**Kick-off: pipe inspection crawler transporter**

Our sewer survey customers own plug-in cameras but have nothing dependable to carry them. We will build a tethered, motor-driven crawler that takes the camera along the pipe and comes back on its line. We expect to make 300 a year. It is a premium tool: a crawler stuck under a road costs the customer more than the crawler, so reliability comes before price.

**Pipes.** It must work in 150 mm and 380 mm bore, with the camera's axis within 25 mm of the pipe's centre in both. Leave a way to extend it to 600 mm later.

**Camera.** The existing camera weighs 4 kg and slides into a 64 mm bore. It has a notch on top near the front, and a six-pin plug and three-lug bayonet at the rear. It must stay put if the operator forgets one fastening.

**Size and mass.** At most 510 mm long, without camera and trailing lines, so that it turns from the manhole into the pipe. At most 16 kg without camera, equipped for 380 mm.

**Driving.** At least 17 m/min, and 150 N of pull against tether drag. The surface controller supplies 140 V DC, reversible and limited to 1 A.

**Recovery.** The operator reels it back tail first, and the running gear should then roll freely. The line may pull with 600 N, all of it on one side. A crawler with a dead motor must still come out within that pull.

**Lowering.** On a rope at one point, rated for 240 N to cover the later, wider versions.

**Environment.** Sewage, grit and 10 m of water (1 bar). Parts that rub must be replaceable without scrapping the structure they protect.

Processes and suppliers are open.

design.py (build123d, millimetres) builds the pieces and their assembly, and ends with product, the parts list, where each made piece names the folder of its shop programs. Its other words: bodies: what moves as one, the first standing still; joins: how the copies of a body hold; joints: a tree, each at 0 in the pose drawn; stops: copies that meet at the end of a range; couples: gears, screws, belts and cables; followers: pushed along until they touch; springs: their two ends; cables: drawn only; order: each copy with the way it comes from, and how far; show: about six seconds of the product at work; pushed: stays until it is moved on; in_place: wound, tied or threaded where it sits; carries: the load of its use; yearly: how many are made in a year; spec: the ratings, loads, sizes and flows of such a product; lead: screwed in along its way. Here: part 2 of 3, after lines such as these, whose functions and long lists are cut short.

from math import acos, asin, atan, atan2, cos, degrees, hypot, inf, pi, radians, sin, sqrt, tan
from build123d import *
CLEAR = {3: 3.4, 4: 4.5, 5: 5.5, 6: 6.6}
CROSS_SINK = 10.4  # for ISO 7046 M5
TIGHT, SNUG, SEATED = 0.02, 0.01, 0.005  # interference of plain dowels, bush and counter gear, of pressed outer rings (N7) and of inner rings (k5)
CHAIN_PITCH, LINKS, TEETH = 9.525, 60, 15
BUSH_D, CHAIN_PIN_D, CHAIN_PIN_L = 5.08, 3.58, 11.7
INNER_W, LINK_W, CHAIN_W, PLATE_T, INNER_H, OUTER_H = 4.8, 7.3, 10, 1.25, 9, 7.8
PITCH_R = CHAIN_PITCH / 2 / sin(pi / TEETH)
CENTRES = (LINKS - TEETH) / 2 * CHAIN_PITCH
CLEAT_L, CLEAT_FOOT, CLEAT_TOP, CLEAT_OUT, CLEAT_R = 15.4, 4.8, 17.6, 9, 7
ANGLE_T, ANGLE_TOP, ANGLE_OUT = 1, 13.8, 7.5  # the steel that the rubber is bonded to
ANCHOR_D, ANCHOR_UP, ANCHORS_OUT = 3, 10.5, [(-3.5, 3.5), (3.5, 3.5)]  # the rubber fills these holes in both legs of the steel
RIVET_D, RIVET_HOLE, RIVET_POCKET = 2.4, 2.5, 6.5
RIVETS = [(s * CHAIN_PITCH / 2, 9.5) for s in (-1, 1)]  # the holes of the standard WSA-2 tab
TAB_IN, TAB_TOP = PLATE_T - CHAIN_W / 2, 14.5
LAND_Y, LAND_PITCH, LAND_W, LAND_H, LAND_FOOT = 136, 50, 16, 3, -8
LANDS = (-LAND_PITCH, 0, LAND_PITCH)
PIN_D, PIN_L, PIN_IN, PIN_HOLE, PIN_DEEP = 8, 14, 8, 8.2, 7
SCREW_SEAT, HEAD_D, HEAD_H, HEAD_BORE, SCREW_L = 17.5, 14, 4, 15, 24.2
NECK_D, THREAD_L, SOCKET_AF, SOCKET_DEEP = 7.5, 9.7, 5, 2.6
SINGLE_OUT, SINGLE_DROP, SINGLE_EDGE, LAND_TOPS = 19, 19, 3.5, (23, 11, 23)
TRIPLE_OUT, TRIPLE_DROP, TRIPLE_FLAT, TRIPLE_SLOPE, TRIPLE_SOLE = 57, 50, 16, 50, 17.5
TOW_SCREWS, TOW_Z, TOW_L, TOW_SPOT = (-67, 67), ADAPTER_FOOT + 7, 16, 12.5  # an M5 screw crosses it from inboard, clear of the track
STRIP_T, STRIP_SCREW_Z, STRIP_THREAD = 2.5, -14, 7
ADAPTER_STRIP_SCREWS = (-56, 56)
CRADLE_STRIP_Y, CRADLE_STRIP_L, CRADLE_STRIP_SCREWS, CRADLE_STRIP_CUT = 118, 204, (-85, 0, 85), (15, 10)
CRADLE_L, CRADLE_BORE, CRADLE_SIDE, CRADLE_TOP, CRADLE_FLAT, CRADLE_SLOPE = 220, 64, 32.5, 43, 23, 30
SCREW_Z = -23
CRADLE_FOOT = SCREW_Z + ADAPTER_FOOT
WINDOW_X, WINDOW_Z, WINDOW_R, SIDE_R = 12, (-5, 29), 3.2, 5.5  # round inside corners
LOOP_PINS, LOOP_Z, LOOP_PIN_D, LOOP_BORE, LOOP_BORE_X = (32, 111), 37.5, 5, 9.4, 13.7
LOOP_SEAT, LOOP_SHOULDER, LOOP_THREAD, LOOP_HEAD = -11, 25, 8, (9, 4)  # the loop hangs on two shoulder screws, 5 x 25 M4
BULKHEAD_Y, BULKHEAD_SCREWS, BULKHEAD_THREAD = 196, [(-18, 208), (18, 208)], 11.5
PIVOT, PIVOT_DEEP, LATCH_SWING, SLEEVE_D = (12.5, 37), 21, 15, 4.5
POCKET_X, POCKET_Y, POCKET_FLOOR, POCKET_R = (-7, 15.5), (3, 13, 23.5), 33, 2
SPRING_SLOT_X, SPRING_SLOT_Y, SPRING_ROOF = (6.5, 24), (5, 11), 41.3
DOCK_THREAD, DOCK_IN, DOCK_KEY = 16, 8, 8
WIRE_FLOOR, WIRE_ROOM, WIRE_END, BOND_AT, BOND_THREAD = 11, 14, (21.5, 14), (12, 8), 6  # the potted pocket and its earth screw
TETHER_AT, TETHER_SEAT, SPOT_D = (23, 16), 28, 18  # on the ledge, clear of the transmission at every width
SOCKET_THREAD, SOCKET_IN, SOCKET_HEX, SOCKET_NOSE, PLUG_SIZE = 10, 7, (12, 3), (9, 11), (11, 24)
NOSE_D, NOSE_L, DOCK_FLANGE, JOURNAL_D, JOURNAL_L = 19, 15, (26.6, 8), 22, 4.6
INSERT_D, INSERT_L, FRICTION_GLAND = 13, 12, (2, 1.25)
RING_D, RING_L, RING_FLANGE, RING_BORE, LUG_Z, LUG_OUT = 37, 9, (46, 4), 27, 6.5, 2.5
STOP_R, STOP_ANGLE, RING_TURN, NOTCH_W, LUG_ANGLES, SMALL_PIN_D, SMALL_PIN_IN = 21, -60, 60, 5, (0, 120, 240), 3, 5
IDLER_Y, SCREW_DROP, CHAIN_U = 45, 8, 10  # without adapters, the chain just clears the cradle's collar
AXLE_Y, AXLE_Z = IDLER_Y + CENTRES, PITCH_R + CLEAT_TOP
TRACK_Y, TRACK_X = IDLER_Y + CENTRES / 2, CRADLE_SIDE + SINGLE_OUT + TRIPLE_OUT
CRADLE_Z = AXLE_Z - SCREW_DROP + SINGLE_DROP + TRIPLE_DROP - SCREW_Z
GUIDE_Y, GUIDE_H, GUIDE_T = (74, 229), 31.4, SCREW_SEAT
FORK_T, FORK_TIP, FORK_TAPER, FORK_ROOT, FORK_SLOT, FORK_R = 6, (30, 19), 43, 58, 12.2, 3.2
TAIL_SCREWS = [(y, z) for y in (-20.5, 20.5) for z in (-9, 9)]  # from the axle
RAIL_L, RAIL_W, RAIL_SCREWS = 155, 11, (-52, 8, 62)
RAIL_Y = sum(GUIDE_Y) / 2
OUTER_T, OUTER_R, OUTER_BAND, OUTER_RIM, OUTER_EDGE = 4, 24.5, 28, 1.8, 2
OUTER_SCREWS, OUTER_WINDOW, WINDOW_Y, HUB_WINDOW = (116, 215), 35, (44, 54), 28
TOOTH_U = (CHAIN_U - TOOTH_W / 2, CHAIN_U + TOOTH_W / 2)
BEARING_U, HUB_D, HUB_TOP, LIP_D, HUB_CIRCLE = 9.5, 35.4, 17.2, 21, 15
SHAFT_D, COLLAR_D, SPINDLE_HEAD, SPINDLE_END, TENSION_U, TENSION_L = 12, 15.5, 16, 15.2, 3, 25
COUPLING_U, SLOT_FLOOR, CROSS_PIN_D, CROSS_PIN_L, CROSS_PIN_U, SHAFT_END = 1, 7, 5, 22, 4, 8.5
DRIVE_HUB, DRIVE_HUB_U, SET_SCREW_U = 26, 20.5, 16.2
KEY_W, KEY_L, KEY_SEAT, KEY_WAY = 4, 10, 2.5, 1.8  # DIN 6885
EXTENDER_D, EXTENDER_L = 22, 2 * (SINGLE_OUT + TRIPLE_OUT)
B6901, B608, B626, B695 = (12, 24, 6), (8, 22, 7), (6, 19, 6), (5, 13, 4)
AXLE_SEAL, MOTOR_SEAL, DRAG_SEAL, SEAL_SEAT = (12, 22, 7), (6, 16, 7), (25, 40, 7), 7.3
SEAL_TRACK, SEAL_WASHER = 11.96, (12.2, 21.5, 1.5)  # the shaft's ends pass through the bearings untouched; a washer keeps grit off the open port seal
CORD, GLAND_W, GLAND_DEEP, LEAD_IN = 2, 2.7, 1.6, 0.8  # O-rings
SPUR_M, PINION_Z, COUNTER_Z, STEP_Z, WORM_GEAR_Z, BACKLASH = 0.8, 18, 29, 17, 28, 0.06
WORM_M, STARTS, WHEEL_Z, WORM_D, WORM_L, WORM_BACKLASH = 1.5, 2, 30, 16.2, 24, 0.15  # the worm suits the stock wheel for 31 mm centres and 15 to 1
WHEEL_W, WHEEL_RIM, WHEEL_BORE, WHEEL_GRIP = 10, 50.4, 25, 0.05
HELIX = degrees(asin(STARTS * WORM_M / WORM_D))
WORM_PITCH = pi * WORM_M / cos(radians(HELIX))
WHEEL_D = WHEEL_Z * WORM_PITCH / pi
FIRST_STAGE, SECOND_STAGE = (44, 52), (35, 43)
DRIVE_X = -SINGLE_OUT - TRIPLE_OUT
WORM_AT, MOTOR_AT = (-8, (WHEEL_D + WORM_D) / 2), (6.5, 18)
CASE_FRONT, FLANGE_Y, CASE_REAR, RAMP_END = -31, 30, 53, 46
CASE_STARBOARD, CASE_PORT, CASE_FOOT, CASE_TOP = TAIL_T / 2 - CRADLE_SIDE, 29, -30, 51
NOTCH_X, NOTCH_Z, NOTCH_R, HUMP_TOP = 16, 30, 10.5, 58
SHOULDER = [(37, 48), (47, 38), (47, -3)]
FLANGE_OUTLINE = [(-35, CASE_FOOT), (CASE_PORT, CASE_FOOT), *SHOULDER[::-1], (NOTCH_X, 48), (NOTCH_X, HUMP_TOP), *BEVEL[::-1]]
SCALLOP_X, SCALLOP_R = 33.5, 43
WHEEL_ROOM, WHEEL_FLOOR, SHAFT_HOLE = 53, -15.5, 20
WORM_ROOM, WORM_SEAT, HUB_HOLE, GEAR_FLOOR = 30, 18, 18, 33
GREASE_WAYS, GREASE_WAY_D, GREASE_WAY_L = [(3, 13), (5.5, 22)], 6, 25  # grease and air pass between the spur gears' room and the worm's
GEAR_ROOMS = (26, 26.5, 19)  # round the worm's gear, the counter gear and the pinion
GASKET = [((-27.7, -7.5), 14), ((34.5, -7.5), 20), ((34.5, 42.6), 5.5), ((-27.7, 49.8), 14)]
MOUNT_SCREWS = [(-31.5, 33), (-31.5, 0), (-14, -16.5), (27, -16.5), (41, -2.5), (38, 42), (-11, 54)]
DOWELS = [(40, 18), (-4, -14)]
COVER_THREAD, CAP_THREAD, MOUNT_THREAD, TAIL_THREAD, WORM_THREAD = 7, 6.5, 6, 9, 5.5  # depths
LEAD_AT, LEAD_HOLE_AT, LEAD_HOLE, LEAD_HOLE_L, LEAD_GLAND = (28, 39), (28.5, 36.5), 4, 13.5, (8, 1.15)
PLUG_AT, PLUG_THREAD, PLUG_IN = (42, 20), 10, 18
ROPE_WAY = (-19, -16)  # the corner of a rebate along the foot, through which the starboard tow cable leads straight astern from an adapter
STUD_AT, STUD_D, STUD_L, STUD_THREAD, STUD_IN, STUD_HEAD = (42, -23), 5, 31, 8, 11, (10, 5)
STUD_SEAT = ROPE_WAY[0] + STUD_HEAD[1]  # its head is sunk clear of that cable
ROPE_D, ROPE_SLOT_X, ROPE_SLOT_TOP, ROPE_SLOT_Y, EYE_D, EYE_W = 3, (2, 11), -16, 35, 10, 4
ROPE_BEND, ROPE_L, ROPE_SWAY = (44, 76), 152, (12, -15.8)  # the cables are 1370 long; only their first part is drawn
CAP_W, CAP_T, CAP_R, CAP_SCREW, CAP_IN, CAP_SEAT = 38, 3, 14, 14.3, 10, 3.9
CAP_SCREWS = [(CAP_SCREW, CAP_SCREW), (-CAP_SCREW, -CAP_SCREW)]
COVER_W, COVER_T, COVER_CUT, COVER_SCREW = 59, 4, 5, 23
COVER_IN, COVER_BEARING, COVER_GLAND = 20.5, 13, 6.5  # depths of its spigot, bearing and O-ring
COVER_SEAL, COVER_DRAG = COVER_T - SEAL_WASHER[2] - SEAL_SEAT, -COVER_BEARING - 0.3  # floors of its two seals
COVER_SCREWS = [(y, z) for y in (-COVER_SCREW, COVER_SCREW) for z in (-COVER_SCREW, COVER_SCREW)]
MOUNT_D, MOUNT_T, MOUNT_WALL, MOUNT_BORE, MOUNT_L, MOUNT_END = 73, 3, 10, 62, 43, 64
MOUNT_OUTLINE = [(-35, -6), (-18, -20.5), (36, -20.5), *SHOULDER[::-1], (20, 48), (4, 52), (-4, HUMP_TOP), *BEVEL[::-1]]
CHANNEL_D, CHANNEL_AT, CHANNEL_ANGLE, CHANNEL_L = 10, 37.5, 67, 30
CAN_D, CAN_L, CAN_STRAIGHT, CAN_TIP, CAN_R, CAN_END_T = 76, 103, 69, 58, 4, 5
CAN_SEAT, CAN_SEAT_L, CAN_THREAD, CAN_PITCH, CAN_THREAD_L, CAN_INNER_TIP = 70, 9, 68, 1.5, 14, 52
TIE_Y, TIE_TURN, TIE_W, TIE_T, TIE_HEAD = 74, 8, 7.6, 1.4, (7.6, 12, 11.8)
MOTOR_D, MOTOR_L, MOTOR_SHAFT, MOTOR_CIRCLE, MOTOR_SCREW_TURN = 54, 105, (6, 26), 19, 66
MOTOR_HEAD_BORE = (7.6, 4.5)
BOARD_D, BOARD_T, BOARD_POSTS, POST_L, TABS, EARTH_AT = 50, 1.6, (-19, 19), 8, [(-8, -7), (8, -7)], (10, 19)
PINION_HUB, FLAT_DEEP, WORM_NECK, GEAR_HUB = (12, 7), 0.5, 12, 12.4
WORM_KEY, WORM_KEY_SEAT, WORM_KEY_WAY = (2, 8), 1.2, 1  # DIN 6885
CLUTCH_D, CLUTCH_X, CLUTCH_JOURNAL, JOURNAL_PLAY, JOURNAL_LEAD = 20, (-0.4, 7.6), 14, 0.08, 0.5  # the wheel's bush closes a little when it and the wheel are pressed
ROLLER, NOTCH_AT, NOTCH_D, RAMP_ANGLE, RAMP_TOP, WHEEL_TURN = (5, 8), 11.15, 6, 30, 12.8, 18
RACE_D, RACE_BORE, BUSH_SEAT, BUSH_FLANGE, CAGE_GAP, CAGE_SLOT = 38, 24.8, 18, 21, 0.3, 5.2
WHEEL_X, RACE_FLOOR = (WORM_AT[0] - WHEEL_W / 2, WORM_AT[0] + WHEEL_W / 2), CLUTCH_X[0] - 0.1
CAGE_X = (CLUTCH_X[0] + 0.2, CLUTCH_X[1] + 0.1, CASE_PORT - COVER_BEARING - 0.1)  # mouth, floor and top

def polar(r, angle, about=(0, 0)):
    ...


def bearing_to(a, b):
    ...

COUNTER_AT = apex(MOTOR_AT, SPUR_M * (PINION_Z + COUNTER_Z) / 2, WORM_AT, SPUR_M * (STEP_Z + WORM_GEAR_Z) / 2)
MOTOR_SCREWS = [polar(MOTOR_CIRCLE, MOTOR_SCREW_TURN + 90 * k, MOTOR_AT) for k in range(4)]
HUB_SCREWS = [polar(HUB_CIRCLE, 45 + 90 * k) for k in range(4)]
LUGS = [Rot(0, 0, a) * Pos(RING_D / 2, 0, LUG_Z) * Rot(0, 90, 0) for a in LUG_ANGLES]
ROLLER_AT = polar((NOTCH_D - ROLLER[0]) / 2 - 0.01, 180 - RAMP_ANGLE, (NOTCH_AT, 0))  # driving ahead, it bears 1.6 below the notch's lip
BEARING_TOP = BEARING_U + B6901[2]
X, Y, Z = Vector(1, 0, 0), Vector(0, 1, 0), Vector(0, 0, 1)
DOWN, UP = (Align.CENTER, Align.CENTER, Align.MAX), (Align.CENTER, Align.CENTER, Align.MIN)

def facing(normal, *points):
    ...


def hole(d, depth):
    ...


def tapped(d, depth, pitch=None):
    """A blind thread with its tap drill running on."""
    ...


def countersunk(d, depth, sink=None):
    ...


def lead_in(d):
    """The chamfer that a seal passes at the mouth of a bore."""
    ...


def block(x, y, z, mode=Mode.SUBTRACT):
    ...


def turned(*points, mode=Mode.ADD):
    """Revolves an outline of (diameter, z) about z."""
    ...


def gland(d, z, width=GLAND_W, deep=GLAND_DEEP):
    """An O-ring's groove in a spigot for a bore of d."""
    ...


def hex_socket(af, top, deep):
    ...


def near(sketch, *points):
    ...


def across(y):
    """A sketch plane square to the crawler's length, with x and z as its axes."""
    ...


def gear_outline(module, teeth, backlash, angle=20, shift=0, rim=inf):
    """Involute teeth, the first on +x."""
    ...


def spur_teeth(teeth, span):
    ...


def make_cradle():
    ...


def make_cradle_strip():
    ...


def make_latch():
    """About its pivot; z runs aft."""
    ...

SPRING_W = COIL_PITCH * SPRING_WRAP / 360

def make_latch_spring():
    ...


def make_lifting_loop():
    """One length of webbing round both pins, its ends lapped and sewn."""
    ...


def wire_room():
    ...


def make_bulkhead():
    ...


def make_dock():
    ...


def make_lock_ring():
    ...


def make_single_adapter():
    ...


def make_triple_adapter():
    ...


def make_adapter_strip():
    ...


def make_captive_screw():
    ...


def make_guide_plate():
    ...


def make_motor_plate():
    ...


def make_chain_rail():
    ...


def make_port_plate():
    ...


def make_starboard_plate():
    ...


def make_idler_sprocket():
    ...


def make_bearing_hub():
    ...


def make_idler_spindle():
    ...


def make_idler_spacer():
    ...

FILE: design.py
def make_shaft_extender():
    """From the pin of the output shaft to its own."""
    mouth, end = COUPLING_U - CROSS_PIN_U, EXTENDER_L + SHAFT_END - CROSS_PIN_U
    shoulder, floor = EXTENDER_L + mouth - 0.5, SHAFT_END - CROSS_PIN_U + 0.5
    with BuildPart() as extender:
        turned((SHAFT_D + 0.2, mouth), (EXTENDER_D - 1, mouth), (EXTENDER_D, mouth + 0.5), (EXTENDER_D, shoulder - 0.5), (EXTENDER_D - 1, shoulder),
               (SHAFT_D, shoulder), (SHAFT_D, end - 0.8), (SHAFT_D - 1.6, end), (0, end), (0, floor), (SHAFT_D + 0.2, floor))
        block((-EXTENDER_D, EXTENDER_D), (-(CROSS_PIN_D + 0.1) / 2, (CROSS_PIN_D + 0.1) / 2), (mouth, SLOT_FLOOR - CROSS_PIN_U))
        with facing(X, (SHAFT_D / 2, 0, EXTENDER_L)):
            hole(CROSS_PIN_D, SHAFT_D)
    return extender.part


# ---- Chain and cleats: about the middle of a link, y away from the sprockets, z outward
def link_places():
    def pin(k):
        run, s = CENTRES / CHAIN_PITCH, (k + CENTRES / CHAIN_PITCH / 2 - 0.5) % (LINKS / 2)
        p = Vector(s * CHAIN_PITCH - CENTRES / 2, PITCH_R) if s <= run else Vector(polar(PITCH_R, 90 - (s - run) * 360 / TEETH, (CENTRES / 2, 0)))
        return p if (k + run / 2 - 0.5) % LINKS < LINKS / 2 else -p
    pins = [pin(k) for k in range(LINKS + 1)]
    return [Location((p + q) / 2, (0, 0, bearing_to((p.X, p.Y), (q.X, q.Y)))) for p, q in zip(pins, pins[1:])]


CHAIN_PINS = [(-CHAIN_PITCH / 2, 0), (CHAIN_PITCH / 2, 0)]


def make_chain():
    with BuildPart() as inner:
        with BuildSketch():
            SlotCenterToCenter(CHAIN_PITCH, INNER_H)
        extrude(amount=LINK_W / 2, both=True)
        Box(3 * CHAIN_PITCH, INNER_H, INNER_W, mode=Mode.SUBTRACT)
        with Locations(*CHAIN_PINS):
            Cylinder(BUSH_D / 2, INNER_W)
            Cylinder(CHAIN_PIN_D / 2 + 0.1, LINK_W, mode=Mode.SUBTRACT)
    with BuildPart() as outer:
        with BuildSketch(Plane.XY.offset(-TAB_IN)):
            SlotCenterToCenter(CHAIN_PITCH, OUTER_H)
        extrude(amount=PLATE_T)
        with BuildSketch(Plane.XY.offset(TAB_IN)):  # the inboard plate is a two-hole tab
            SlotCenterToCenter(CHAIN_PITCH, OUTER_H)
            with Locations((0, -3)):
                RectangleRounded(CHAIN_PITCH + OUTER_H, TAB_TOP + 3, 3, align=(Align.CENTER, Align.MIN))
            with Locations(*RIVETS):
                Circle(RIVET_HOLE / 2, mode=Mode.SUBTRACT)
        extrude(amount=-PLATE_T)
        with Locations(*CHAIN_PINS):
            Cylinder(CHAIN_PIN_D / 2, CHAIN_PIN_L)
    return Part(Compound([(inner if k % 2 else outer).part.solid().moved(place) for k, place in enumerate(link_places())]).wrapped)


def make_cleat_angle():
    with BuildPart() as angle:
        with BuildSketch(Plane.ZY) as section:
            heel, crook = (TAB_IN, CLEAT_FOOT), (TAB_IN + ANGLE_T, CLEAT_FOOT + ANGLE_T)
            Polygon(heel, (ANGLE_OUT, heel[1]), (ANGLE_OUT, crook[1]), crook, (crook[0], ANGLE_TOP), (TAB_IN, ANGLE_TOP), align=None)
            fillet(near(section, heel), 2 * ANGLE_T)
            fillet(near(section, crook), ANGLE_T)
        extrude(amount=CLEAT_L / 2, both=True)
        with facing(-Y, *[(x, CLEAT_FOOT, z) for x, z in ANCHORS_OUT]):
            hole(ANCHOR_D, ANGLE_T)
        with facing(-Z, (0, ANCHOR_UP, TAB_IN)):
            hole(ANCHOR_D, ANGLE_T)
        with facing(-Z, *[(*p, TAB_IN) for p in RIVETS]):
            hole(RIVET_HOLE, ANGLE_T)
    return angle.part


def make_cleat():
    with BuildPart() as cleat:
        with BuildSketch(Plane.ZY) as section:
            Polygon((TAB_IN, CLEAT_FOOT), (CLEAT_OUT, CLEAT_FOOT), (CLEAT_OUT, CLEAT_TOP), (TAB_IN, CLEAT_TOP), align=None)
            fillet(near(section, (CLEAT_OUT, CLEAT_TOP)), CLEAT_R)
            fillet(near(section, (TAB_IN, CLEAT_FOOT)), 2 * ANGLE_T)
        extrude(amount=CLEAT_L / 2, both=True)
        add(make_cleat_angle(), mode=Mode.SUBTRACT)
        with facing(-Z, *[(*p, TAB_IN) for p in RIVETS]):
            hole(RIVET_HOLE, RIVET_POCKET)
    return cleat.part


# ---- Transmission
def gasket_outline(y, grow=0):
    with BuildSketch(across(y), mode=Mode.PRIVATE) as outline:
        Polygon(*[p for p, _ in GASKET], align=None)
        for p, r in GASKET:
            fillet(near(outline, p), r)
        if grow:
            offset(amount=grow)
    return outline.sketch

def make_housing():
    port, far = SHOULDER[1][0], FLANGE_OUTLINE[0][0]
    with BuildPart() as housing:
        with BuildSketch(across(CASE_FRONT)) as rear:
            Polygon(*FLANGE_OUTLINE, align=None)
            fillet(near(rear, (NOTCH_X, SHOULDER[0][1])), SIDE_R)
        extrude(amount=CASE_REAR - CASE_FRONT, dir=Y)
        with BuildSketch(across(CASE_FRONT)) as waist:  # all but the worm case, ahead of the flange
            Polygon((far, CASE_FOOT), (CASE_STARBOARD, CASE_FOOT), (CASE_STARBOARD, HUMP_TOP), (far, HUMP_TOP), align=None)
            Polygon((CASE_PORT, CASE_FOOT), (port, CASE_FOOT), (port, HUMP_TOP), (NOTCH_X, HUMP_TOP), (NOTCH_X, NOTCH_Z), (CASE_PORT, NOTCH_Z), align=None)
            fillet(near(waist, (NOTCH_X, NOTCH_Z)), NOTCH_R)
        extrude(amount=FLANGE_Y - CASE_FRONT, dir=Y, mode=Mode.SUBTRACT)
        with BuildSketch(Plane.YZ) as ramp:
            Polygon((CASE_FRONT, CASE_TOP), (FLANGE_Y, CASE_TOP), (RAMP_END, HUMP_TOP), (CASE_FRONT, HUMP_TOP), align=None)
            fillet(near(ramp, (FLANGE_Y, CASE_TOP)), NOTCH_R)
        extrude(amount=port, both=True, mode=Mode.SUBTRACT)
        with facing(X, (port, 0, 0)):
            hole(2 * SCALLOP_R, port - SCALLOP_X)  # clears the port chain in the narrowest set-up
            hole(WHEEL_ROOM, port - WHEEL_FLOOR)
            hole(B6901[1], port - WHEEL_FLOOR + B6901[2])
            hole(SHAFT_HOLE, port - CASE_STARBOARD)
        with facing(X, (CASE_PORT, 0, 0)):
            lead_in(WHEEL_ROOM)
        with facing(X, *[(CASE_PORT, y, z) for y, z in COVER_SCREWS]):
            tapped(3, COVER_THREAD)
        with facing(-X, (CASE_STARBOARD, 0, 0)):
            lead_in(AXLE_SEAL[1])
            hole(AXLE_SEAL[1], SEAL_SEAT)
        with facing(-X, *[(CASE_STARBOARD, y, z) for y, z in TAIL_SCREWS]):
            tapped(5, TAIL_THREAD)
        with facing(-X, (far, *PLUG_AT)):
            hole(PLUG_THREAD, PLUG_IN)
            hole(PLUG_THREAD - 1, COUNTER_AT[0] - far)
        block((far, ROPE_WAY[0]), (CASE_FRONT, CASE_REAR), (CASE_FOOT, ROPE_WAY[1]))
        with facing(-X, (ROPE_WAY[0], *STUD_AT)):
            hole(STUD_HEAD[0] + 0.5, STUD_HEAD[1])
        with facing(-X, (STUD_SEAT, *STUD_AT)):
            tapped(STUD_THREAD, STUD_IN + 1)
            hole(STUD_D + 0.2, STUD_L + 1)
        with BuildSketch(across(ROPE_SLOT_Y)):
            with Locations((sum(ROPE_SLOT_X) / 2, ROPE_SLOT_TOP)):
                RectangleRounded(ROPE_SLOT_X[1] - ROPE_SLOT_X[0], 20, FORK_R, align=(Align.CENTER, Align.MAX))
        extrude(amount=CASE_REAR - ROPE_SLOT_Y, dir=Y, mode=Mode.SUBTRACT)
        with facing(-Y, (WORM_AT[0], CASE_FRONT, WORM_AT[1])):
            lead_in(WORM_ROOM)
            hole(WORM_ROOM, WORM_SEAT - CASE_FRONT)
            hole(B608[1] - SNUG, WORM_SEAT + B608[2] - CASE_FRONT)
            hole(HUB_HOLE, GEAR_FLOOR - CASE_FRONT)
        with facing(-Y, *[(WORM_AT[0] + x, CASE_FRONT, WORM_AT[1] + z) for x, z in CAP_SCREWS]):
            tapped(3, CAP_THREAD)
        for (x, z), d in zip((WORM_AT, COUNTER_AT, MOTOR_AT), GEAR_ROOMS):
            with facing(Y, (x, CASE_REAR, z)):
                hole(d, CASE_REAR - GEAR_FLOOR)
        with facing(Y, (COUNTER_AT[0], GEAR_FLOOR, COUNTER_AT[1])):
            hole(B695[1] - SNUG, B695[2])
            hole(B695[1] - 3, B695[2] + 0.7)
        with facing(Y, *[(x, GEAR_FLOOR, z) for x, z in GREASE_WAYS]):
            hole(GREASE_WAY_D, GREASE_WAY_L)
        groove = gasket_outline(CASE_REAR, GLAND_W / 2) - gasket_outline(CASE_REAR, -GLAND_W / 2)
        extrude(groove, GLAND_DEEP - 0.1, -Y, mode=Mode.SUBTRACT)
        with facing(Y, *[(x, CASE_REAR, z) for x, z in MOUNT_SCREWS]):
            tapped(3, MOUNT_THREAD)
        with facing(Y, *[(x, CASE_REAR, z) for x, z in DOWELS]):
            hole(SMALL_PIN_D - TIGHT, SMALL_PIN_IN)
        with facing(-Y, (LEAD_AT[0], FLANGE_Y, LEAD_AT[1])):
            tapped(SOCKET_THREAD, SOCKET_IN + 1.5, 1)
        with facing(Y, (LEAD_HOLE_AT[0], CASE_REAR, LEAD_HOLE_AT[1])):
            hole(LEAD_HOLE, LEAD_HOLE_L)
    return housing.part


def make_worm_cap():
    spigot = WORM_ROOM - 0.04
    with BuildPart() as cap:
        with BuildSketch() as plan:
            Rectangle(CAP_W, CAP_W)
            fillet(near(plan, *CAP_SCREWS), CAP_W / 2 - CAP_SCREW)
            fillet(near(plan, *[(-x, y) for x, y in CAP_SCREWS]), CAP_R)
        extrude(amount=CAP_T)
        turned((0, 0), (spigot, 0), (spigot, 0.8 - CAP_IN), (spigot - 1.2, -CAP_IN), (B626[1], -CAP_IN), (B626[1], -CAP_SEAT), (B626[1] - 4, -CAP_SEAT), (B626[1] - 4, 1 - CAP_SEAT), (0, 1 - CAP_SEAT))
        gland(WORM_ROOM, -CAP_SEAT)
        with Locations(*[(*p, CAP_T) for p in CAP_SCREWS]):
            countersunk(3, CAP_T)
    return cap.part


def make_side_cover():
    spigot, bearing_floor = WHEEL_ROOM - 0.04, B6901[2] - COVER_BEARING + 0.2
    with BuildPart() as cover:
        with BuildSketch() as plan:
            Rectangle(COVER_W, COVER_W)
            chamfer(plan.vertices(), COVER_CUT)
        extrude(amount=COVER_T)
        turned((0, 0), (spigot, 0), (spigot, 1 - COVER_IN), (spigot - 1.2, -COVER_IN), (0, -COVER_IN))
        gland(WHEEL_ROOM, -COVER_GLAND)
        turned((0, COVER_T), (AXLE_SEAL[1], COVER_T), (AXLE_SEAL[1], COVER_SEAL), (SHAFT_HOLE, COVER_SEAL), (SHAFT_HOLE, bearing_floor), (B6901[1], bearing_floor),
               (B6901[1], COVER_DRAG), (DRAG_SEAL[1], COVER_DRAG), (DRAG_SEAL[1], -COVER_IN), (0, -COVER_IN), mode=Mode.SUBTRACT)
        for way, z, d in ((Z, COVER_T, AXLE_SEAL[1]), (-Z, COVER_DRAG, B6901[1]), (-Z, -COVER_IN, DRAG_SEAL[1])):
            with facing(way, (0, 0, z)):
                lead_in(d)
        with Locations(*[(*p, COVER_T) for p in COVER_SCREWS]):
            countersunk(3, COVER_T)
    return cover.part


def on_mount(points, z=0):
    """Places on the housing's rear face, as the mount has them: about the motor's axis, z forward."""
    return [(x - MOTOR_AT[0], y - MOTOR_AT[1], z) for x, y in points]


def make_motor_mount():
    seat, neck, relief = CAN_SEAT - 0.06, -MOUNT_L - CAN_SEAT_L + 1, CAN_THREAD - 2.2
    with BuildPart() as mount:
        with BuildSketch():
            Polygon(*[p[:2] for p in on_mount(MOUNT_OUTLINE)], align=None)
        extrude(amount=MOUNT_T, dir=-Z)
        turned((0, 0), (MOUNT_D, 0), (MOUNT_D, -MOUNT_L), (seat, -MOUNT_L), (seat, neck), (relief, neck), (relief, neck - 3), (CAN_THREAD, neck - 3),
               (CAN_THREAD, 1.2 - MOUNT_END), (CAN_THREAD - 2.4, -MOUNT_END), (MOUNT_BORE, -MOUNT_END), (MOUNT_BORE, -MOUNT_WALL), (0, -MOUNT_WALL))
        gland(CAN_SEAT, -MOUNT_L - 4)
        lead_in(MOTOR_SEAL[1])
        hole(MOTOR_SEAL[1], MOUNT_WALL)
        with Locations((*polar(CHANNEL_AT, CHANNEL_ANGLE), 0)):  # the tether's channel
            hole(CHANNEL_D, CHANNEL_L)
            with Locations((0, 0, -CHANNEL_L)):
                Sphere(CHANNEL_D / 2, mode=Mode.SUBTRACT)
        with Locations(*on_mount([COUNTER_AT])):
            hole(B695[1], B695[2] + 0.2)
            hole(B695[1] - 3, B695[2] + 1)
        with Locations(*on_mount(MOTOR_SCREWS)):
            hole(*MOTOR_HEAD_BORE)
            hole(CLEAR[4], MOUNT_WALL)
        with Locations(*on_mount(MOUNT_SCREWS)):
            hole(CLEAR[3], MOUNT_T)
        with Locations(*on_mount(DOWELS)):
            hole(SMALL_PIN_D + 0.04, SMALL_PIN_IN)
        with Locations(*on_mount([LEAD_HOLE_AT])):
            hole(*LEAD_GLAND)
            hole(LEAD_HOLE, MOUNT_WALL)
    return mount.part


def make_motor_can():
    core, thread_end = CAN_THREAD - 1.6, CAN_SEAT_L + CAN_THREAD_L
    with BuildPart() as can:
        with BuildSketch(Plane.XZ) as section:
            Polygon(*[(d / 2, z) for d, z in [
                (CAN_SEAT + 1, 0), (CAN_D - 2, 0), (CAN_D, 1), (CAN_D, CAN_STRAIGHT), (CAN_TIP, CAN_L), (0, CAN_L), (0, CAN_L - CAN_END_T), (CAN_INNER_TIP, CAN_L - CAN_END_T),
                (core, CAN_STRAIGHT), (core, thread_end), (CAN_THREAD, thread_end), (CAN_THREAD, CAN_SEAT_L), (CAN_SEAT, CAN_SEAT_L), (CAN_SEAT, 1.2)]], align=None)
            fillet(near(section, (CAN_TIP / 2, CAN_L)), CAN_R)
        revolve(axis=Axis.Z)
    return can.part


def make_filter_board():
    with BuildPart() as board:
        Cylinder(BOARD_D / 2, BOARD_T, align=UP)
        with Locations(*[(x, 0, BOARD_T) for x in BOARD_POSTS]):
            hole(3.2, BOARD_T)
    return board.part


# Gears and worm: z runs aft from the axle
def make_pinion():
    hub_d, hub_l = PINION_HUB
    with BuildPart() as pinion:
        spur_teeth(PINION_Z, FIRST_STAGE)
        with Locations((0, 0, FIRST_STAGE[0])):
            Cylinder(hub_d / 2, hub_l, align=DOWN)
        with Locations((0, 0, FIRST_STAGE[1])):
            hole(MOTOR_SHAFT[0] + 0.02, MOTOR_SHAFT[1])
        with facing(X, (hub_d / 2, 0, FIRST_STAGE[0] - hub_l / 2)):
            hole(3, hub_d / 2)
    return pinion.part


def make_counter_shaft():
    d, foot, top = B695[0], GEAR_FLOOR - B695[2], CASE_REAR + B695[2]
    with BuildPart() as shaft:
        turned((0, foot), (d - 0.6, foot), (d, foot + 0.3), (d, GEAR_FLOOR), (d + 2, GEAR_FLOOR), (d + 2, SECOND_STAGE[0]), (d + 5, SECOND_STAGE[0]), (d + 5, FIRST_STAGE[0]),
               (d + 2 + TIGHT, FIRST_STAGE[0]), (d + 2 + TIGHT, CASE_REAR - 0.3), (d + 1.4, CASE_REAR), (d + SEATED, CASE_REAR), (d + SEATED, top - 0.3), (d - 0.6, top), (0, top))
        spur_teeth(STEP_Z, SECOND_STAGE)
    return shaft.part


def make_counter_gear():
    with BuildPart() as gear:
        spur_teeth(COUNTER_Z, FIRST_STAGE)
        with Locations((0, 0, FIRST_STAGE[1])):
            hole(B695[0] + 2, FIRST_STAGE[1])
    return gear.part


def make_worm_gear():
    with BuildPart() as gear:
        spur_teeth(WORM_GEAR_Z, SECOND_STAGE)
        with Locations((0, 0, SECOND_STAGE[0])):
            Cylinder(GEAR_HUB / 2, SECOND_STAGE[0] - WORM_SEAT - B608[2], align=DOWN)
        with Locations((0, 0, SECOND_STAGE[1])):
            hole(B608[0] + 0.02, SECOND_STAGE[1])
        block((0, B608[0] / 2 + WORM_KEY_WAY), (-WORM_KEY[0] / 2, WORM_KEY[0] / 2), (0, SECOND_STAGE[1]))
    return gear.part


WORM_NOSE = CASE_FRONT + CAP_SEAT + 0.1
WORM_KEY_Y = SECOND_STAGE[0] + 2
WORM_FLANK = tan(radians(20)) / cos(radians(HELIX))
WORM_ROOT_W = WORM_PITCH / 2 + WORM_BACKLASH - 2.5 * WORM_M * WORM_FLANK


def keyseat(d, z, width, length, deep):
    with BuildSketch(Plane.YZ.offset(d / 2 - deep), mode=Mode.PRIVATE) as seat:
        with Locations((0, z)):
            SlotOverall(length, width, rotation=90)
    extrude(seat.sketch, d, X, mode=Mode.SUBTRACT)


def worm_blank():
    d, nose, end, half = B626[0], WORM_NOSE, SECOND_STAGE[1] - 0.5, WORM_L / 2
    with BuildPart() as blank:
        turned((0, nose), (d - 0.6, nose), (d + SEATED, nose + 0.3), (d + SEATED, nose + B626[2]), (d + 4, nose + B626[2]), (d + 4, -half), (WORM_D + 2 * WORM_M, -half),
               (WORM_D + 2 * WORM_M, half), (WORM_NECK, half), (WORM_NECK, WORM_SEAT), (B608[0], WORM_SEAT), (B608[0], end - 0.4), (B608[0] - 0.8, end), (0, end))
        with Locations((0, 0, end)):
            tapped(3, WORM_THREAD)
    return blank.part


def make_worm():
    lead, root, deep = STARTS * WORM_PITCH, WORM_D / 2 - 1.25 * WORM_M, 2.4 * WORM_M
    with BuildSketch(Plane.XZ) as section:
        Polygon(*[(root + h, s * (WORM_ROOT_W / 2 + h * WORM_FLANK)) for h, s in ((0, -1), (deep, -1), (deep, 1), (0, 1))], align=None)
    groove = sweep(section.sketch, Helix(lead, lead, root), is_frenet=True)
    with BuildPart() as worm:
        add(worm_blank())
        for k in range(-5, 4):
            add(Pos(0, 0, k * WORM_PITCH - lead / 4) * groove, mode=Mode.SUBTRACT)
        keyseat(B608[0], WORM_KEY_Y, *WORM_KEY, WORM_KEY_SEAT)
    return worm.part


# Clutch and output shaft: z runs to port
def ramps():
    """Two pockets, each with a ramp for driving ahead and one for astern: the room round the way of a roller's centre."""
    seat, way = Vector(ROLLER_AT), Vector(polar(1, 90 - RAMP_ANGLE))
    rise = sqrt(RAMP_TOP ** 2 - seat.length ** 2 + seat.dot(way) ** 2) - seat.dot(way)
    foot, top = [(seat + way * along).rotate(Axis.Z, -WHEEL_TURN) for along in (-1.5, rise)]
    with BuildSketch(mode=Mode.PRIVATE) as pockets:
        with PolarLocations(0, 2):
            Polygon((foot.X, foot.Y), (top.X, top.Y), (top.X, -top.Y), (foot.X, -foot.Y), align=None)
        offset(amount=ROLLER[0] / 2 + 0.01)
    return pockets.sketch


def make_clutch_race():
    (low, high), seat = WHEEL_X, WHEEL_BORE + WHEEL_GRIP
    with BuildPart() as race:
        turned((BUSH_SEAT, low), (seat - 0.6, low), (seat, low + 0.8), (seat, high), (RACE_D, high), (RACE_D, CLUTCH_X[1]),
               (RACE_BORE, CLUTCH_X[1]), (RACE_BORE, RACE_FLOOR), (BUSH_SEAT, RACE_FLOOR))
        extrude(Pos(0, 0, RACE_FLOOR) * ramps(), RACE_D, Z, mode=Mode.SUBTRACT)
    return race.part


def make_wheel_bush():
    foot, seat = WHEEL_FLOOR + 0.1, BUSH_SEAT + TIGHT
    with BuildPart() as bush:
        turned((CLUTCH_JOURNAL, foot), (COLLAR_D, foot), (BUSH_FLANGE, foot + 1), (BUSH_FLANGE, WHEEL_X[0]), (seat, WHEEL_X[0]),
               (seat, RACE_FLOOR - 0.8), (seat - 0.6, RACE_FLOOR), (CLUTCH_JOURNAL + 2 * JOURNAL_LEAD, RACE_FLOOR), (CLUTCH_JOURNAL, RACE_FLOOR - JOURNAL_LEAD))
    return bush.part


def make_clutch_cage():
    (mouth, floor, top), inside, outside, land = CAGE_X, CLUTCH_D + CAGE_GAP, RACE_BORE - CAGE_GAP, DRAG_SEAL[0]
    with BuildPart() as cage:
        turned((CLUTCH_JOURNAL, floor + JOURNAL_LEAD), (CLUTCH_JOURNAL + 2 * JOURNAL_LEAD, floor), (inside, floor), (inside, mouth), (outside, mouth), (outside, floor + 0.3), (land, floor + 0.3),
               (land, top - 2), (land - 1.2, top - 0.5), (COLLAR_D, top), (CLUTCH_JOURNAL, top))
        block((-land, land), (-CAGE_SLOT / 2, CAGE_SLOT / 2), (mouth, floor))
    return cage.part


KEY_X, PIN_X = 1.5 + KEY_L / 2 - CRADLE_SIDE - DRIVE_HUB_U, CRADLE_SIDE + CROSS_PIN_U
SHAFT_STEPS = [(SEAL_TRACK, -CRADLE_SIDE - DRIVE_HUB_U), (SHAFT_D + SEATED, WHEEL_FLOOR - B6901[2]), (CLUTCH_JOURNAL - JOURNAL_PLAY, WHEEL_FLOOR), (CLUTCH_D, CLUTCH_X[0]),
               (CLUTCH_JOURNAL - JOURNAL_PLAY, CLUTCH_X[1]), (SHAFT_D + SEATED, CASE_PORT - COVER_BEARING), (SEAL_TRACK, CASE_PORT - COVER_BEARING + B6901[2]), (0, CRADLE_SIDE + SHAFT_END)]
SHAFT_ROUNDS = [(d, start, end) for (d, start), (_, end) in zip(SHAFT_STEPS, SHAFT_STEPS[1:])]


def make_output_shaft():
    foot, top, corners = SHAFT_STEPS[0][1], SHAFT_STEPS[-1][1], [(d, z) for d, *ends in SHAFT_ROUNDS for z in ends]
    with BuildPart() as shaft:
        turned((0, foot), (SHAFT_D - 1.8, foot), (SEAL_TRACK, foot + 2), *corners[1:-1], (SEAL_TRACK, top - 1.6), (SHAFT_D - 1.8, top), (0, top))
        with Locations(*[(s * NOTCH_AT, 0, top) for s in (1, -1)]):
            hole(NOTCH_D, top - foot)
        keyseat(SHAFT_D, KEY_X, KEY_W, KEY_L, KEY_SEAT)
        with facing(X, (SHAFT_D, 0, PIN_X)):
            hole(CROSS_PIN_D, 2 * SHAFT_D)
    return shaft.part

def make_tow_stud():
    (head_d, head_h), relief = STUD_HEAD, STUD_THREAD - 1.8
    with BuildPart() as stud:
        turned((0, head_h), (head_d - 1, head_h), (head_d, head_h - 0.5), (head_d, 0), (relief, 0), (relief, -2), (STUD_THREAD, -2), (STUD_THREAD, 1.5 - STUD_IN),
               (STUD_D, -STUD_IN), (STUD_D, 0.4 - STUD_L), (STUD_D - 0.8, -STUD_L), (0, -STUD_L))
        hex_socket(SOCKET_AF, head_h, 3)
    return stud.part


# ---- Bought parts
def make_screw(d, length, head_d=0, head_h=0, af=0):
    """Socket screws; a set screw if it has no head."""
    with BuildPart() as screw:
        turned((0, -length), (0.78 * d, -length), (d, 0.12 * d - length), (d, 0), (0, 0))
        if head_d:
            Cylinder(head_d / 2, head_h, align=UP)
        hex_socket(af, head_h, af * 0.7)
    return screw.part


def make_sunk_screw(d, length, head_d=None):
    """ISO 10642, or with the cross recess of ISO 7046 if the head is given."""
    top = head_d or 2.24 * d
    with BuildPart() as screw:
        turned((0, -length), (0.8 * d, -length), (d, 0.1 * d - length), (d, (d - top) / 2), (top, 0), (0, 0))
        if head_d:
            with BuildSketch(Plane.XZ):
                Polygon((-0.55 * d, 0), (-0.15 * d, -0.5 * d), (0.15 * d, -0.5 * d), (0.55 * d, 0), align=None)
            cut = extrude(amount=0.11 * d, both=True, mode=Mode.PRIVATE)
            add([cut, Rot(0, 0, 90) * cut], mode=Mode.SUBTRACT)
        else:
            hex_socket(0.64 * d, 0, 0.44 * d)
    return screw.part


def make_shoulder_screw():
    (head_d, head_h), top = LOOP_HEAD, LOOP_SHOULDER + LOOP_HEAD[1]
    with BuildPart() as screw:
        turned((0, -LOOP_THREAD), (3.2, -LOOP_THREAD), (4, 0.4 - LOOP_THREAD), (4, -2), (3, -2), (3, 0), (LOOP_PIN_D, 0), (LOOP_PIN_D, LOOP_SHOULDER),
               (head_d, LOOP_SHOULDER), (head_d, top), (0, top))
        hex_socket(2.5, top, head_h / 2)
    return screw.part


def make_hex_screw():
    with BuildPart() as screw:
        with BuildSketch():
            RegularPolygon(5, 6, major_radius=False)
        extrude(amount=4)
        turned((0, -8), (4.8, -8), (6, -7.4), (6, 0), (0, 0))
    return screw.part


def make_ring(bore, outside, width):
    with BuildPart() as ring:
        turned((bore, 0), (outside, 0), (outside, width), (bore, width))
    return ring.part


def make_bearing(bore, outside, width):
    split = bore + 0.32 * (outside - bore)
    return make_ring(bore, split, width), make_ring(split + 0.1, outside, width)


def make_dowel(d, length):
    with BuildPart() as dowel:
        Cylinder(d / 2, length, align=UP)
        chamfer(dowel.edges().filter_by(GeomType.CIRCLE), d / 10)
    return dowel.part


def make_key(width, length):
    with BuildPart() as key:
        with BuildSketch(Plane.YZ):
            SlotOverall(length, width, rotation=90)
        extrude(amount=width)
    return key.part


def make_worm_wheel():
    """Its throat wraps round the worm, so that the teeth bear along lines across the face."""
    throat, sections = WORM_D / 2 + 1.25 * WORM_M, []
    for z in [k * WHEEL_W / 4 for k in range(-2, 3)]:
        outline = gear_outline(WORM_PITCH / pi, WHEEL_Z, WORM_BACKLASH, degrees(atan(WORM_FLANK)), throat - sqrt(throat ** 2 - z ** 2), WHEEL_RIM)
        sections.append(Pos(0, 0, WORM_AT[0] + z) * Rot(0, 0, degrees(z * tan(radians(HELIX)) / (WHEEL_D / 2))) * outline)
    with BuildPart() as wheel:
        loft(sections)
        hole(WHEEL_BORE, WHEEL_D)
    return wheel.part


def make_lip_seal(d, outside, width):
    with BuildPart() as seal:
        turned((d + 0.4 * width, 0), (outside, 0), (outside, width), (outside - 2.4, width), (outside - 2.4, 0.3 * width), (d + 0.6 * width, 0.3 * width),
               (d + 0.6 * width, 0.95 * width), (d + 0.4 * width, 0.95 * width), (d, 0.7 * width), (d + 0.4 * width, 0.3 * width))
    return seal.part


def make_o_ring(bore, cord=CORD):
    return Torus((bore + cord) / 2, cord / 2)


def make_mount_seal():
    """An O-ring as it lies in the housing's groove."""
    path = gasket_outline(0).wire()
    return sweep(Plane(path @ 0, z_dir=path % 0) * Circle(CORD / 2), path)


def make_rivet():
    grip = PLATE_T + ANGLE_T
    with BuildPart() as rivet:
        turned((1.2, 0.7), (3.4, 0.6), (4.8, 0), (RIVET_D, 0), (RIVET_D, -grip), (3.3, -grip), (3.3, -grip - 0.8), (RIVET_D, -grip - 2), (1.2, -grip - 2))
    return rivet.part


def make_motor():
    with BuildPart() as motor:
        Cylinder(MOTOR_D / 2, MOTOR_L, align=DOWN)
        Cylinder(MOTOR_SEAL[1] / 2 - 0.03, 2.5, align=UP)
        with Locations((0, 0, 2.5)):
            hole(MOTOR_SHAFT[0] + 0.04, 22.5)
        with Locations(*on_mount(MOTOR_SCREWS)):
            hole(4, 8)
        with facing(-Z, *[(x, 0, -MOTOR_L - POST_L) for x in BOARD_POSTS]):
            Cylinder(2.75, POST_L, align=DOWN)
            hole(3, POST_L - 1)
        with facing(-Z, (*EARTH_AT, -MOTOR_L)):
            hole(3, 6)
        for x, y in TABS:
            block((x - 1.5, x + 1.5), (y - 0.25, y + 0.25), (-MOTOR_L - 4, -MOTOR_L), Mode.ADD)
    return motor.part


def make_motor_shaft():
    d, length = MOTOR_SHAFT
    with BuildPart() as shaft:
        turned((0, -19.9), (d, -19.9), (d, length - 0.3), (d - 0.6, length), (0, length))
        block((d / 2 - FLAT_DEEP, d), (-d, d), (length - 10, length))
    return shaft.part


def make_socket():
    """A sealed connector on a threaded stem."""
    (af, high), (d, tip) = SOCKET_HEX, SOCKET_NOSE
    with BuildPart() as socket:
        with BuildSketch():
            RegularPolygon(af / 2, 6, major_radius=False)
        extrude(amount=high)
        turned((0, -SOCKET_IN), (SOCKET_THREAD, -SOCKET_IN), (SOCKET_THREAD, high), (d, high), (d, tip - 1), (d - 2, tip), (0, tip))
    return socket.part


def make_motor_plug():
    """As it sits on its socket."""
    (nose, tip), (d, length), mouth = SOCKET_NOSE, PLUG_SIZE, SOCKET_HEX[1] + 1
    with BuildPart() as plug:
        turned((nose, mouth), (d, mouth), (d, length - 9), (d - 4, length), (0, length), (0, tip), (nose, tip))
    return plug.part


def make_potting():
    with BuildPart() as potting:
        add(wire_room())
        with facing(-Y, (0, WIRE_FLOOR, 0)):
            Cylinder(DOCK_KEY / 2, WIRE_FLOOR + NOSE_L - INSERT_L, align=UP)
        with Locations((*TETHER_AT, WIRE_END[1])):
            Cylinder(SOCKET_THREAD / 2 - 0.6, TETHER_SEAT - SOCKET_IN - WIRE_END[1], align=UP)
        add(BOND * make_ring_terminal(), mode=Mode.SUBTRACT)
        with Locations(BOND):
            Cylinder(2.8, 3.7, align=UP, mode=Mode.SUBTRACT)
    return potting.part


def make_camera_socket():
    with BuildPart() as socket:
        Cylinder(INSERT_D / 2 - 0.02, INSERT_L - 0.5, align=UP)
        with Locations(*[(*p, INSERT_L - 0.5) for p in [(0, 0), *[polar(4, 90 + 72 * k) for k in range(5)]]]):
            hole(1.8, 7)
    return socket.part


def make_ring_terminal():
    with BuildPart() as terminal:
        turned((3.2, 0), (6, 0), (6, 0.6), (3.2, 0.6))
        block((2.5, 9), (-1.2, 1.2), (0, 0.6), Mode.ADD)
        block((5, 9), (-1.2, 1.2), (0, 2.4), Mode.ADD)
    return terminal.part


def make_oil_plug():
    return make_screw(PLUG_THREAD, 8, af=5)


def make_cable_tie():
    with BuildPart() as tie:
        turned((MOUNT_D, -TIE_W / 2), (MOUNT_D + 2 * TIE_T, -TIE_W / 2), (MOUNT_D + 2 * TIE_T, TIE_W / 2), (MOUNT_D, TIE_W / 2))
        with Locations((MOUNT_D / 2 + TIE_HEAD[0] / 2, 0, 0)):
            Box(*TIE_HEAD)
    return tie.part


def make_tow_cable():
    """Wire rope with a swaged eye, about the eye; y runs aft."""
    (start, end), (side, down) = ROPE_BEND, ROPE_SWAY
    with BuildPart() as cable:
        with BuildLine() as path:
            Line((0, EYE_D / 2 - 1, 0), (0, start, 0))
            Spline((0, start, 0), (side, end, down), tangents=(Y, Y))
            Line((side, end, down), (side, ROPE_L, down))
        with BuildSketch(across(EYE_D / 2 - 1)):
            Circle(ROPE_D / 2)
        sweep(path=path.line)
        with facing(X, (EYE_W / 2, 0, 0)):
            Cylinder(EYE_D / 2, EYE_W, align=DOWN)
            hole(STUD_D + 0.2, EYE_W)
    return cable.part


# ---- Places
SIDES = (1, -1)  # port, starboard
CRADLE, DRIVE = Pos(0, 0, CRADLE_Z), Pos(DRIVE_X, AXLE_Y, AXLE_Z)
BULKHEAD = CRADLE * Pos(0, BULKHEAD_Y, 0)
FORWARD, AFT, TO_PORT, FLIP = Rot(90, 0, 0), Rot(-90, 0, 0), Plane.YZ.location, Rot(180, 0, 0)
DOCK, LATCH = BULKHEAD * FORWARD, CRADLE * Pos(PIVOT[0], 0, PIVOT[1])
RING = DOCK * Pos(0, 0, 0.1)
SPRING = LATCH * Pos(0, (sum(SPRING_SLOT_Y) + SPRING_W) / 2, 0) * FORWARD
AXLE = DRIVE * TO_PORT
WHEEL = AXLE * Rot(0, 0, WHEEL_TURN)


def side(s, x, y, z):
    return Plane((s * x, y, z), x_dir=s * Y, z_dir=s * X).location


def track(s, y):
    return side(s, TRACK_X, y, AXLE_Z)


def aft(at, y=0):
    return DRIVE * Pos(at[0], y, at[1]) * AFT


def forward(at, y):
    return DRIVE * Pos(at[0], y, at[1]) * FORWARD


def meshed(at, teeth, mate, mate_teeth, mate_turn):
    """The turn about +y of a gear whose teeth fall between its mate's."""
    line = -bearing_to(mate, at)
    return line + 180 + 180 / teeth + (line - mate_turn) * mate_teeth / teeth


SINGLES = [side(s, CRADLE_SIDE, LAND_Y, CRADLE_Z + SCREW_Z) for s in SIDES]
TRIPLES = [p * Pos(0, -SINGLE_DROP, SINGLE_OUT) for p in SINGLES]
GUIDES = [p * Pos(0, -TRIPLE_DROP, TRIPLE_OUT) for p in TRIPLES]
CRADLE_STRIPS = [side(s, CRADLE_SIDE, CRADLE_STRIP_Y, CRADLE_Z + SCREW_Z) for s in SIDES]
RAILS = [Plane((s * (TRACK_X + CHAIN_U), RAIL_Y, AXLE_Z + up * GUIDE_H / 2), x_dir=Y, z_dir=up * Z).location for s in SIDES for up in (1, -1)]
CHAINS = [track(s, TRACK_Y) * Pos(0, 0, CHAIN_U) for s in SIDES]
CLEATS = [chain * place for chain in CHAINS for place in link_places()[::2]]
IDLERS = [track(s, IDLER_Y) * Rot(0, 0, 90 + 90 * s) for s in SIDES]  # x points ahead
COUPLING, SPROCKET = track(1, AXLE_Y), track(-1, AXLE_Y) * Rot(0, 0, 180)
HUBS = [*IDLERS, COUPLING]
MOUNT = forward(MOTOR_AT, CASE_REAR)
MOTOR = MOUNT * Pos(0, 0, -MOUNT_WALL)
BOARD = MOTOR * Pos(0, 0, -MOTOR_L - POST_L) * FLIP
BOND = Pos(BOND_AT[0], WIRE_FLOOR, BOND_AT[1]) * AFT * Rot(0, 0, -bearing_to((0, 0), WIRE_END))
EARTHS = [BULKHEAD * BOND, MOTOR * Pos(*EARTH_AT, -MOTOR_L) * FLIP]
CAP, COVER = forward(WORM_AT, CASE_FRONT), AXLE * Pos(0, 0, CASE_PORT)
PINION = aft(MOTOR_AT)
COUNTER_GEAR = aft(COUNTER_AT) * Rot(0, 0, meshed(COUNTER_AT, COUNTER_Z, MOTOR_AT, PINION_Z, 0))
COUNTER = aft(COUNTER_AT) * Rot(0, 0, meshed(COUNTER_AT, STEP_Z, WORM_AT, WORM_GEAR_Z, 0))
WORM = aft(WORM_AT)
WHEEL_BEARINGS = [p * Pos(0, 0, BEARING_U) for p in HUBS] + [AXLE * Pos(0, 0, x) for x in (WHEEL_FLOOR - B6901[2], CASE_PORT - COVER_BEARING)]
COUNTER_BEARINGS = [aft(COUNTER_AT, y) for y in (GEAR_FLOOR - B695[2], CASE_REAR)]
AXLE_SEALS = [AXLE * Pos(0, 0, CASE_STARBOARD + SEAL_SEAT) * FLIP, COVER * Pos(0, 0, COVER_SEAL)]  # lips toward the water; the gears run in grease
TETHER_SOCKET, LEAD_SOCKET = BULKHEAD * Pos(*TETHER_AT, TETHER_SEAT), forward(LEAD_AT, FLANGE_Y)


def starboard(x, y, z):
    return DRIVE * Pos(x, y, z) * Rot(0, -90, 0)


if __name__ == "__main__":
    single, triple, cradle_strip, adapter_strip = make_single_adapter(), make_triple_adapter(), make_cradle_strip(), make_adapter_strip()
    captive, rail, chain, cleat, angle, rivet = make_captive_screw(), make_chain_rail(), make_chain(), make_cleat(), make_cleat_angle(), make_rivet()
    idler, hub, spindle, spacer = make_idler_sprocket(), make_bearing_hub(), make_idler_spindle(), make_idler_spacer()
    m3x8, m3x10, m3x16, m3x20, m5x12, m5x16, m5x20 = [make_sunk_screw(*size) for size in ((3, 8), (3, 10), (3, 16), (3, 20), (5, 12), (5, 16), (5, 20))]
    plate_screw, hex_screw, loop_screw = make_sunk_screw(5, 12, CROSS_SINK), make_hex_screw(), make_shoulder_screw()
    (cap_m3x5, cap_m3x8), cap_m4x12 = [make_screw(3, length, 5.5, 3, 2.5) for length in (5, 8)], make_screw(4, 12, 7, 4, 3)
    tension_screw, set_screw, washer = make_screw(4, TENSION_L, af=2), make_screw(4, 5, af=2), make_ring(6.6, COLLAR_D, 1.6)
    pin, small_pin, lug, cross_pin = make_dowel(PIN_D, PIN_L), make_dowel(SMALL_PIN_D, 8), make_dowel(SMALL_PIN_D, 6), make_dowel(CROSS_PIN_D, CROSS_PIN_L)
    wheel_rings, counter_rings, front_rings, rear_rings = [make_bearing(*b) for b in (B6901, B695, B626, B608)]
    axle_seal, roller, socket, terminal, tow_cable = make_lip_seal(SEAL_TRACK, *AXLE_SEAL[1:]), make_dowel(*ROLLER), make_socket(), make_ring_terminal(), make_tow_cable()
    assembly = Compound(children=[
        CRADLE * make_cradle(),  # Cradle-1
        *[p * cradle_strip for p in CRADLE_STRIPS],  # Cradle strip
        LATCH * make_latch(),  # Latch-1
        SPRING * make_latch_spring(),  # Latch spring-1
        LATCH * Pos(0, POCKET_Y[0], 0) * AFT * make_ring(3.2, SLEEVE_D, POCKET_Y[1] - POCKET_Y[0]),  # Latch sleeve-1
        LATCH * FORWARD * m3x20,  # Latch screw-1
        CRADLE * make_lifting_loop(),  # Lifting loop-1
        *[CRADLE * Pos(LOOP_SEAT, y, LOOP_Z) * TO_PORT * loop_screw for y in LOOP_PINS],  # Loop screw
        BULKHEAD * make_bulkhead(),  # Bulkhead-1
        *[CRADLE * Pos(x, y, CRADLE_FOOT) * FLIP * m5x20 for x, y in BULKHEAD_SCREWS],  # Bulkhead screw
        DOCK * make_dock(),  # Dock-1
        DOCK * Pos(0, 0, JOURNAL_L / 2) * make_o_ring(19, 1.5),  # Friction O-ring-1
        DOCK * Pos(0, 0, NOSE_L - INSERT_L) * make_camera_socket(),  # Camera socket-1
        RING * make_lock_ring(),  # Lock ring-1
        *[RING * p * Pos(0, 0, LUG_OUT - 6) * lug for p in LUGS],  # Bayonet pin
        DOCK * Pos(*polar(STOP_R, STOP_ANGLE), -SMALL_PIN_IN) * small_pin,  # Stop pin-1
        TETHER_SOCKET * socket,  # Tether socket-1
        BULKHEAD * make_potting(),  # Potting-1
        LEAD_SOCKET * socket,  # Motor connector-1
        LEAD_SOCKET * make_motor_plug(),  # Motor plug-1
        *[p * single for p in SINGLES],  # Single adapter
        *[p * triple for p in TRIPLES],  # Triple adapter
        *[p * adapter_strip for p in TRIPLES + GUIDES],  # Adapter strip
        *[p * Pos(x, 0, LAND_H - PIN_IN) * pin for p in SINGLES + TRIPLES + GUIDES for x in LANDS[::2]],  # Locating pin
        *[p * Pos(0, 0, SCREW_SEAT) * captive for p in SINGLES + TRIPLES + GUIDES],  # Captive screw
        *[p * Pos(x, STRIP_SCREW_Z, STRIP_T) * m3x8 for p in CRADLE_STRIPS for x in CRADLE_STRIP_SCREWS],  # Strip screw
        *[p * Pos(x, STRIP_SCREW_Z, STRIP_T) * m3x8 for p in TRIPLES + GUIDES for x in ADAPTER_STRIP_SCREWS],  # Strip screw
        *[p * Pos(x, 0, STRIP_T) * m3x8 for p in RAILS for x in RAIL_SCREWS],  # Strip screw

        *[p * Pos(x, TOW_Z, -TOW_L) * FLIP * m5x16 for p, x in zip(TRIPLES + GUIDES, 2 * TOW_SCREWS[::-1])],  # Tow screw
        track(1, LAND_Y) * make_guide_plate(),  # Guide plate-1
        track(-1, LAND_Y) * make_motor_plate(),  # Motor plate-1
        *[p * rail for p in RAILS],  # Chain rail
        track(1, TRACK_Y) * Pos(0, 0, GUIDE_T) * make_port_plate(),  # Port plate-1
        track(-1, TRACK_Y) * Pos(0, 0, GUIDE_T) * make_starboard_plate(),  # Starboard plate-1
        *[track(s, y) * Pos(0, 0, GUIDE_T + OUTER_T) * plate_screw for s in SIDES for y in OUTER_SCREWS],  # Plate screw
        *[p * spindle for p in IDLERS],  # Idler spindle
        *[p * Pos(IDLER_Y + TENSION_L - FORK_ROOT, 0, TENSION_U) * TO_PORT * tension_screw for p in IDLERS],  # Tension screw
        *[p * spacer for p in IDLERS],  # Idler spacer
        *[p * idler for p in IDLERS],  # Idler sprocket
        *[p * hub for p in HUBS],  # Bearing hub
        *[p * Pos(*q, TOOTH_U[0]) * FLIP * m3x8 for p in IDLERS for q in HUB_SCREWS],  # Hub screw
        *[p * Pos(0, 0, BEARING_TOP) * washer for p in IDLERS],  # Idler washer
        *[p * Pos(0, 0, BEARING_TOP + 1.6) * hex_screw for p in IDLERS],  # Idler screw
        *[p * wheel_rings[0] for p in WHEEL_BEARINGS],  # Wheel bearing inner ring
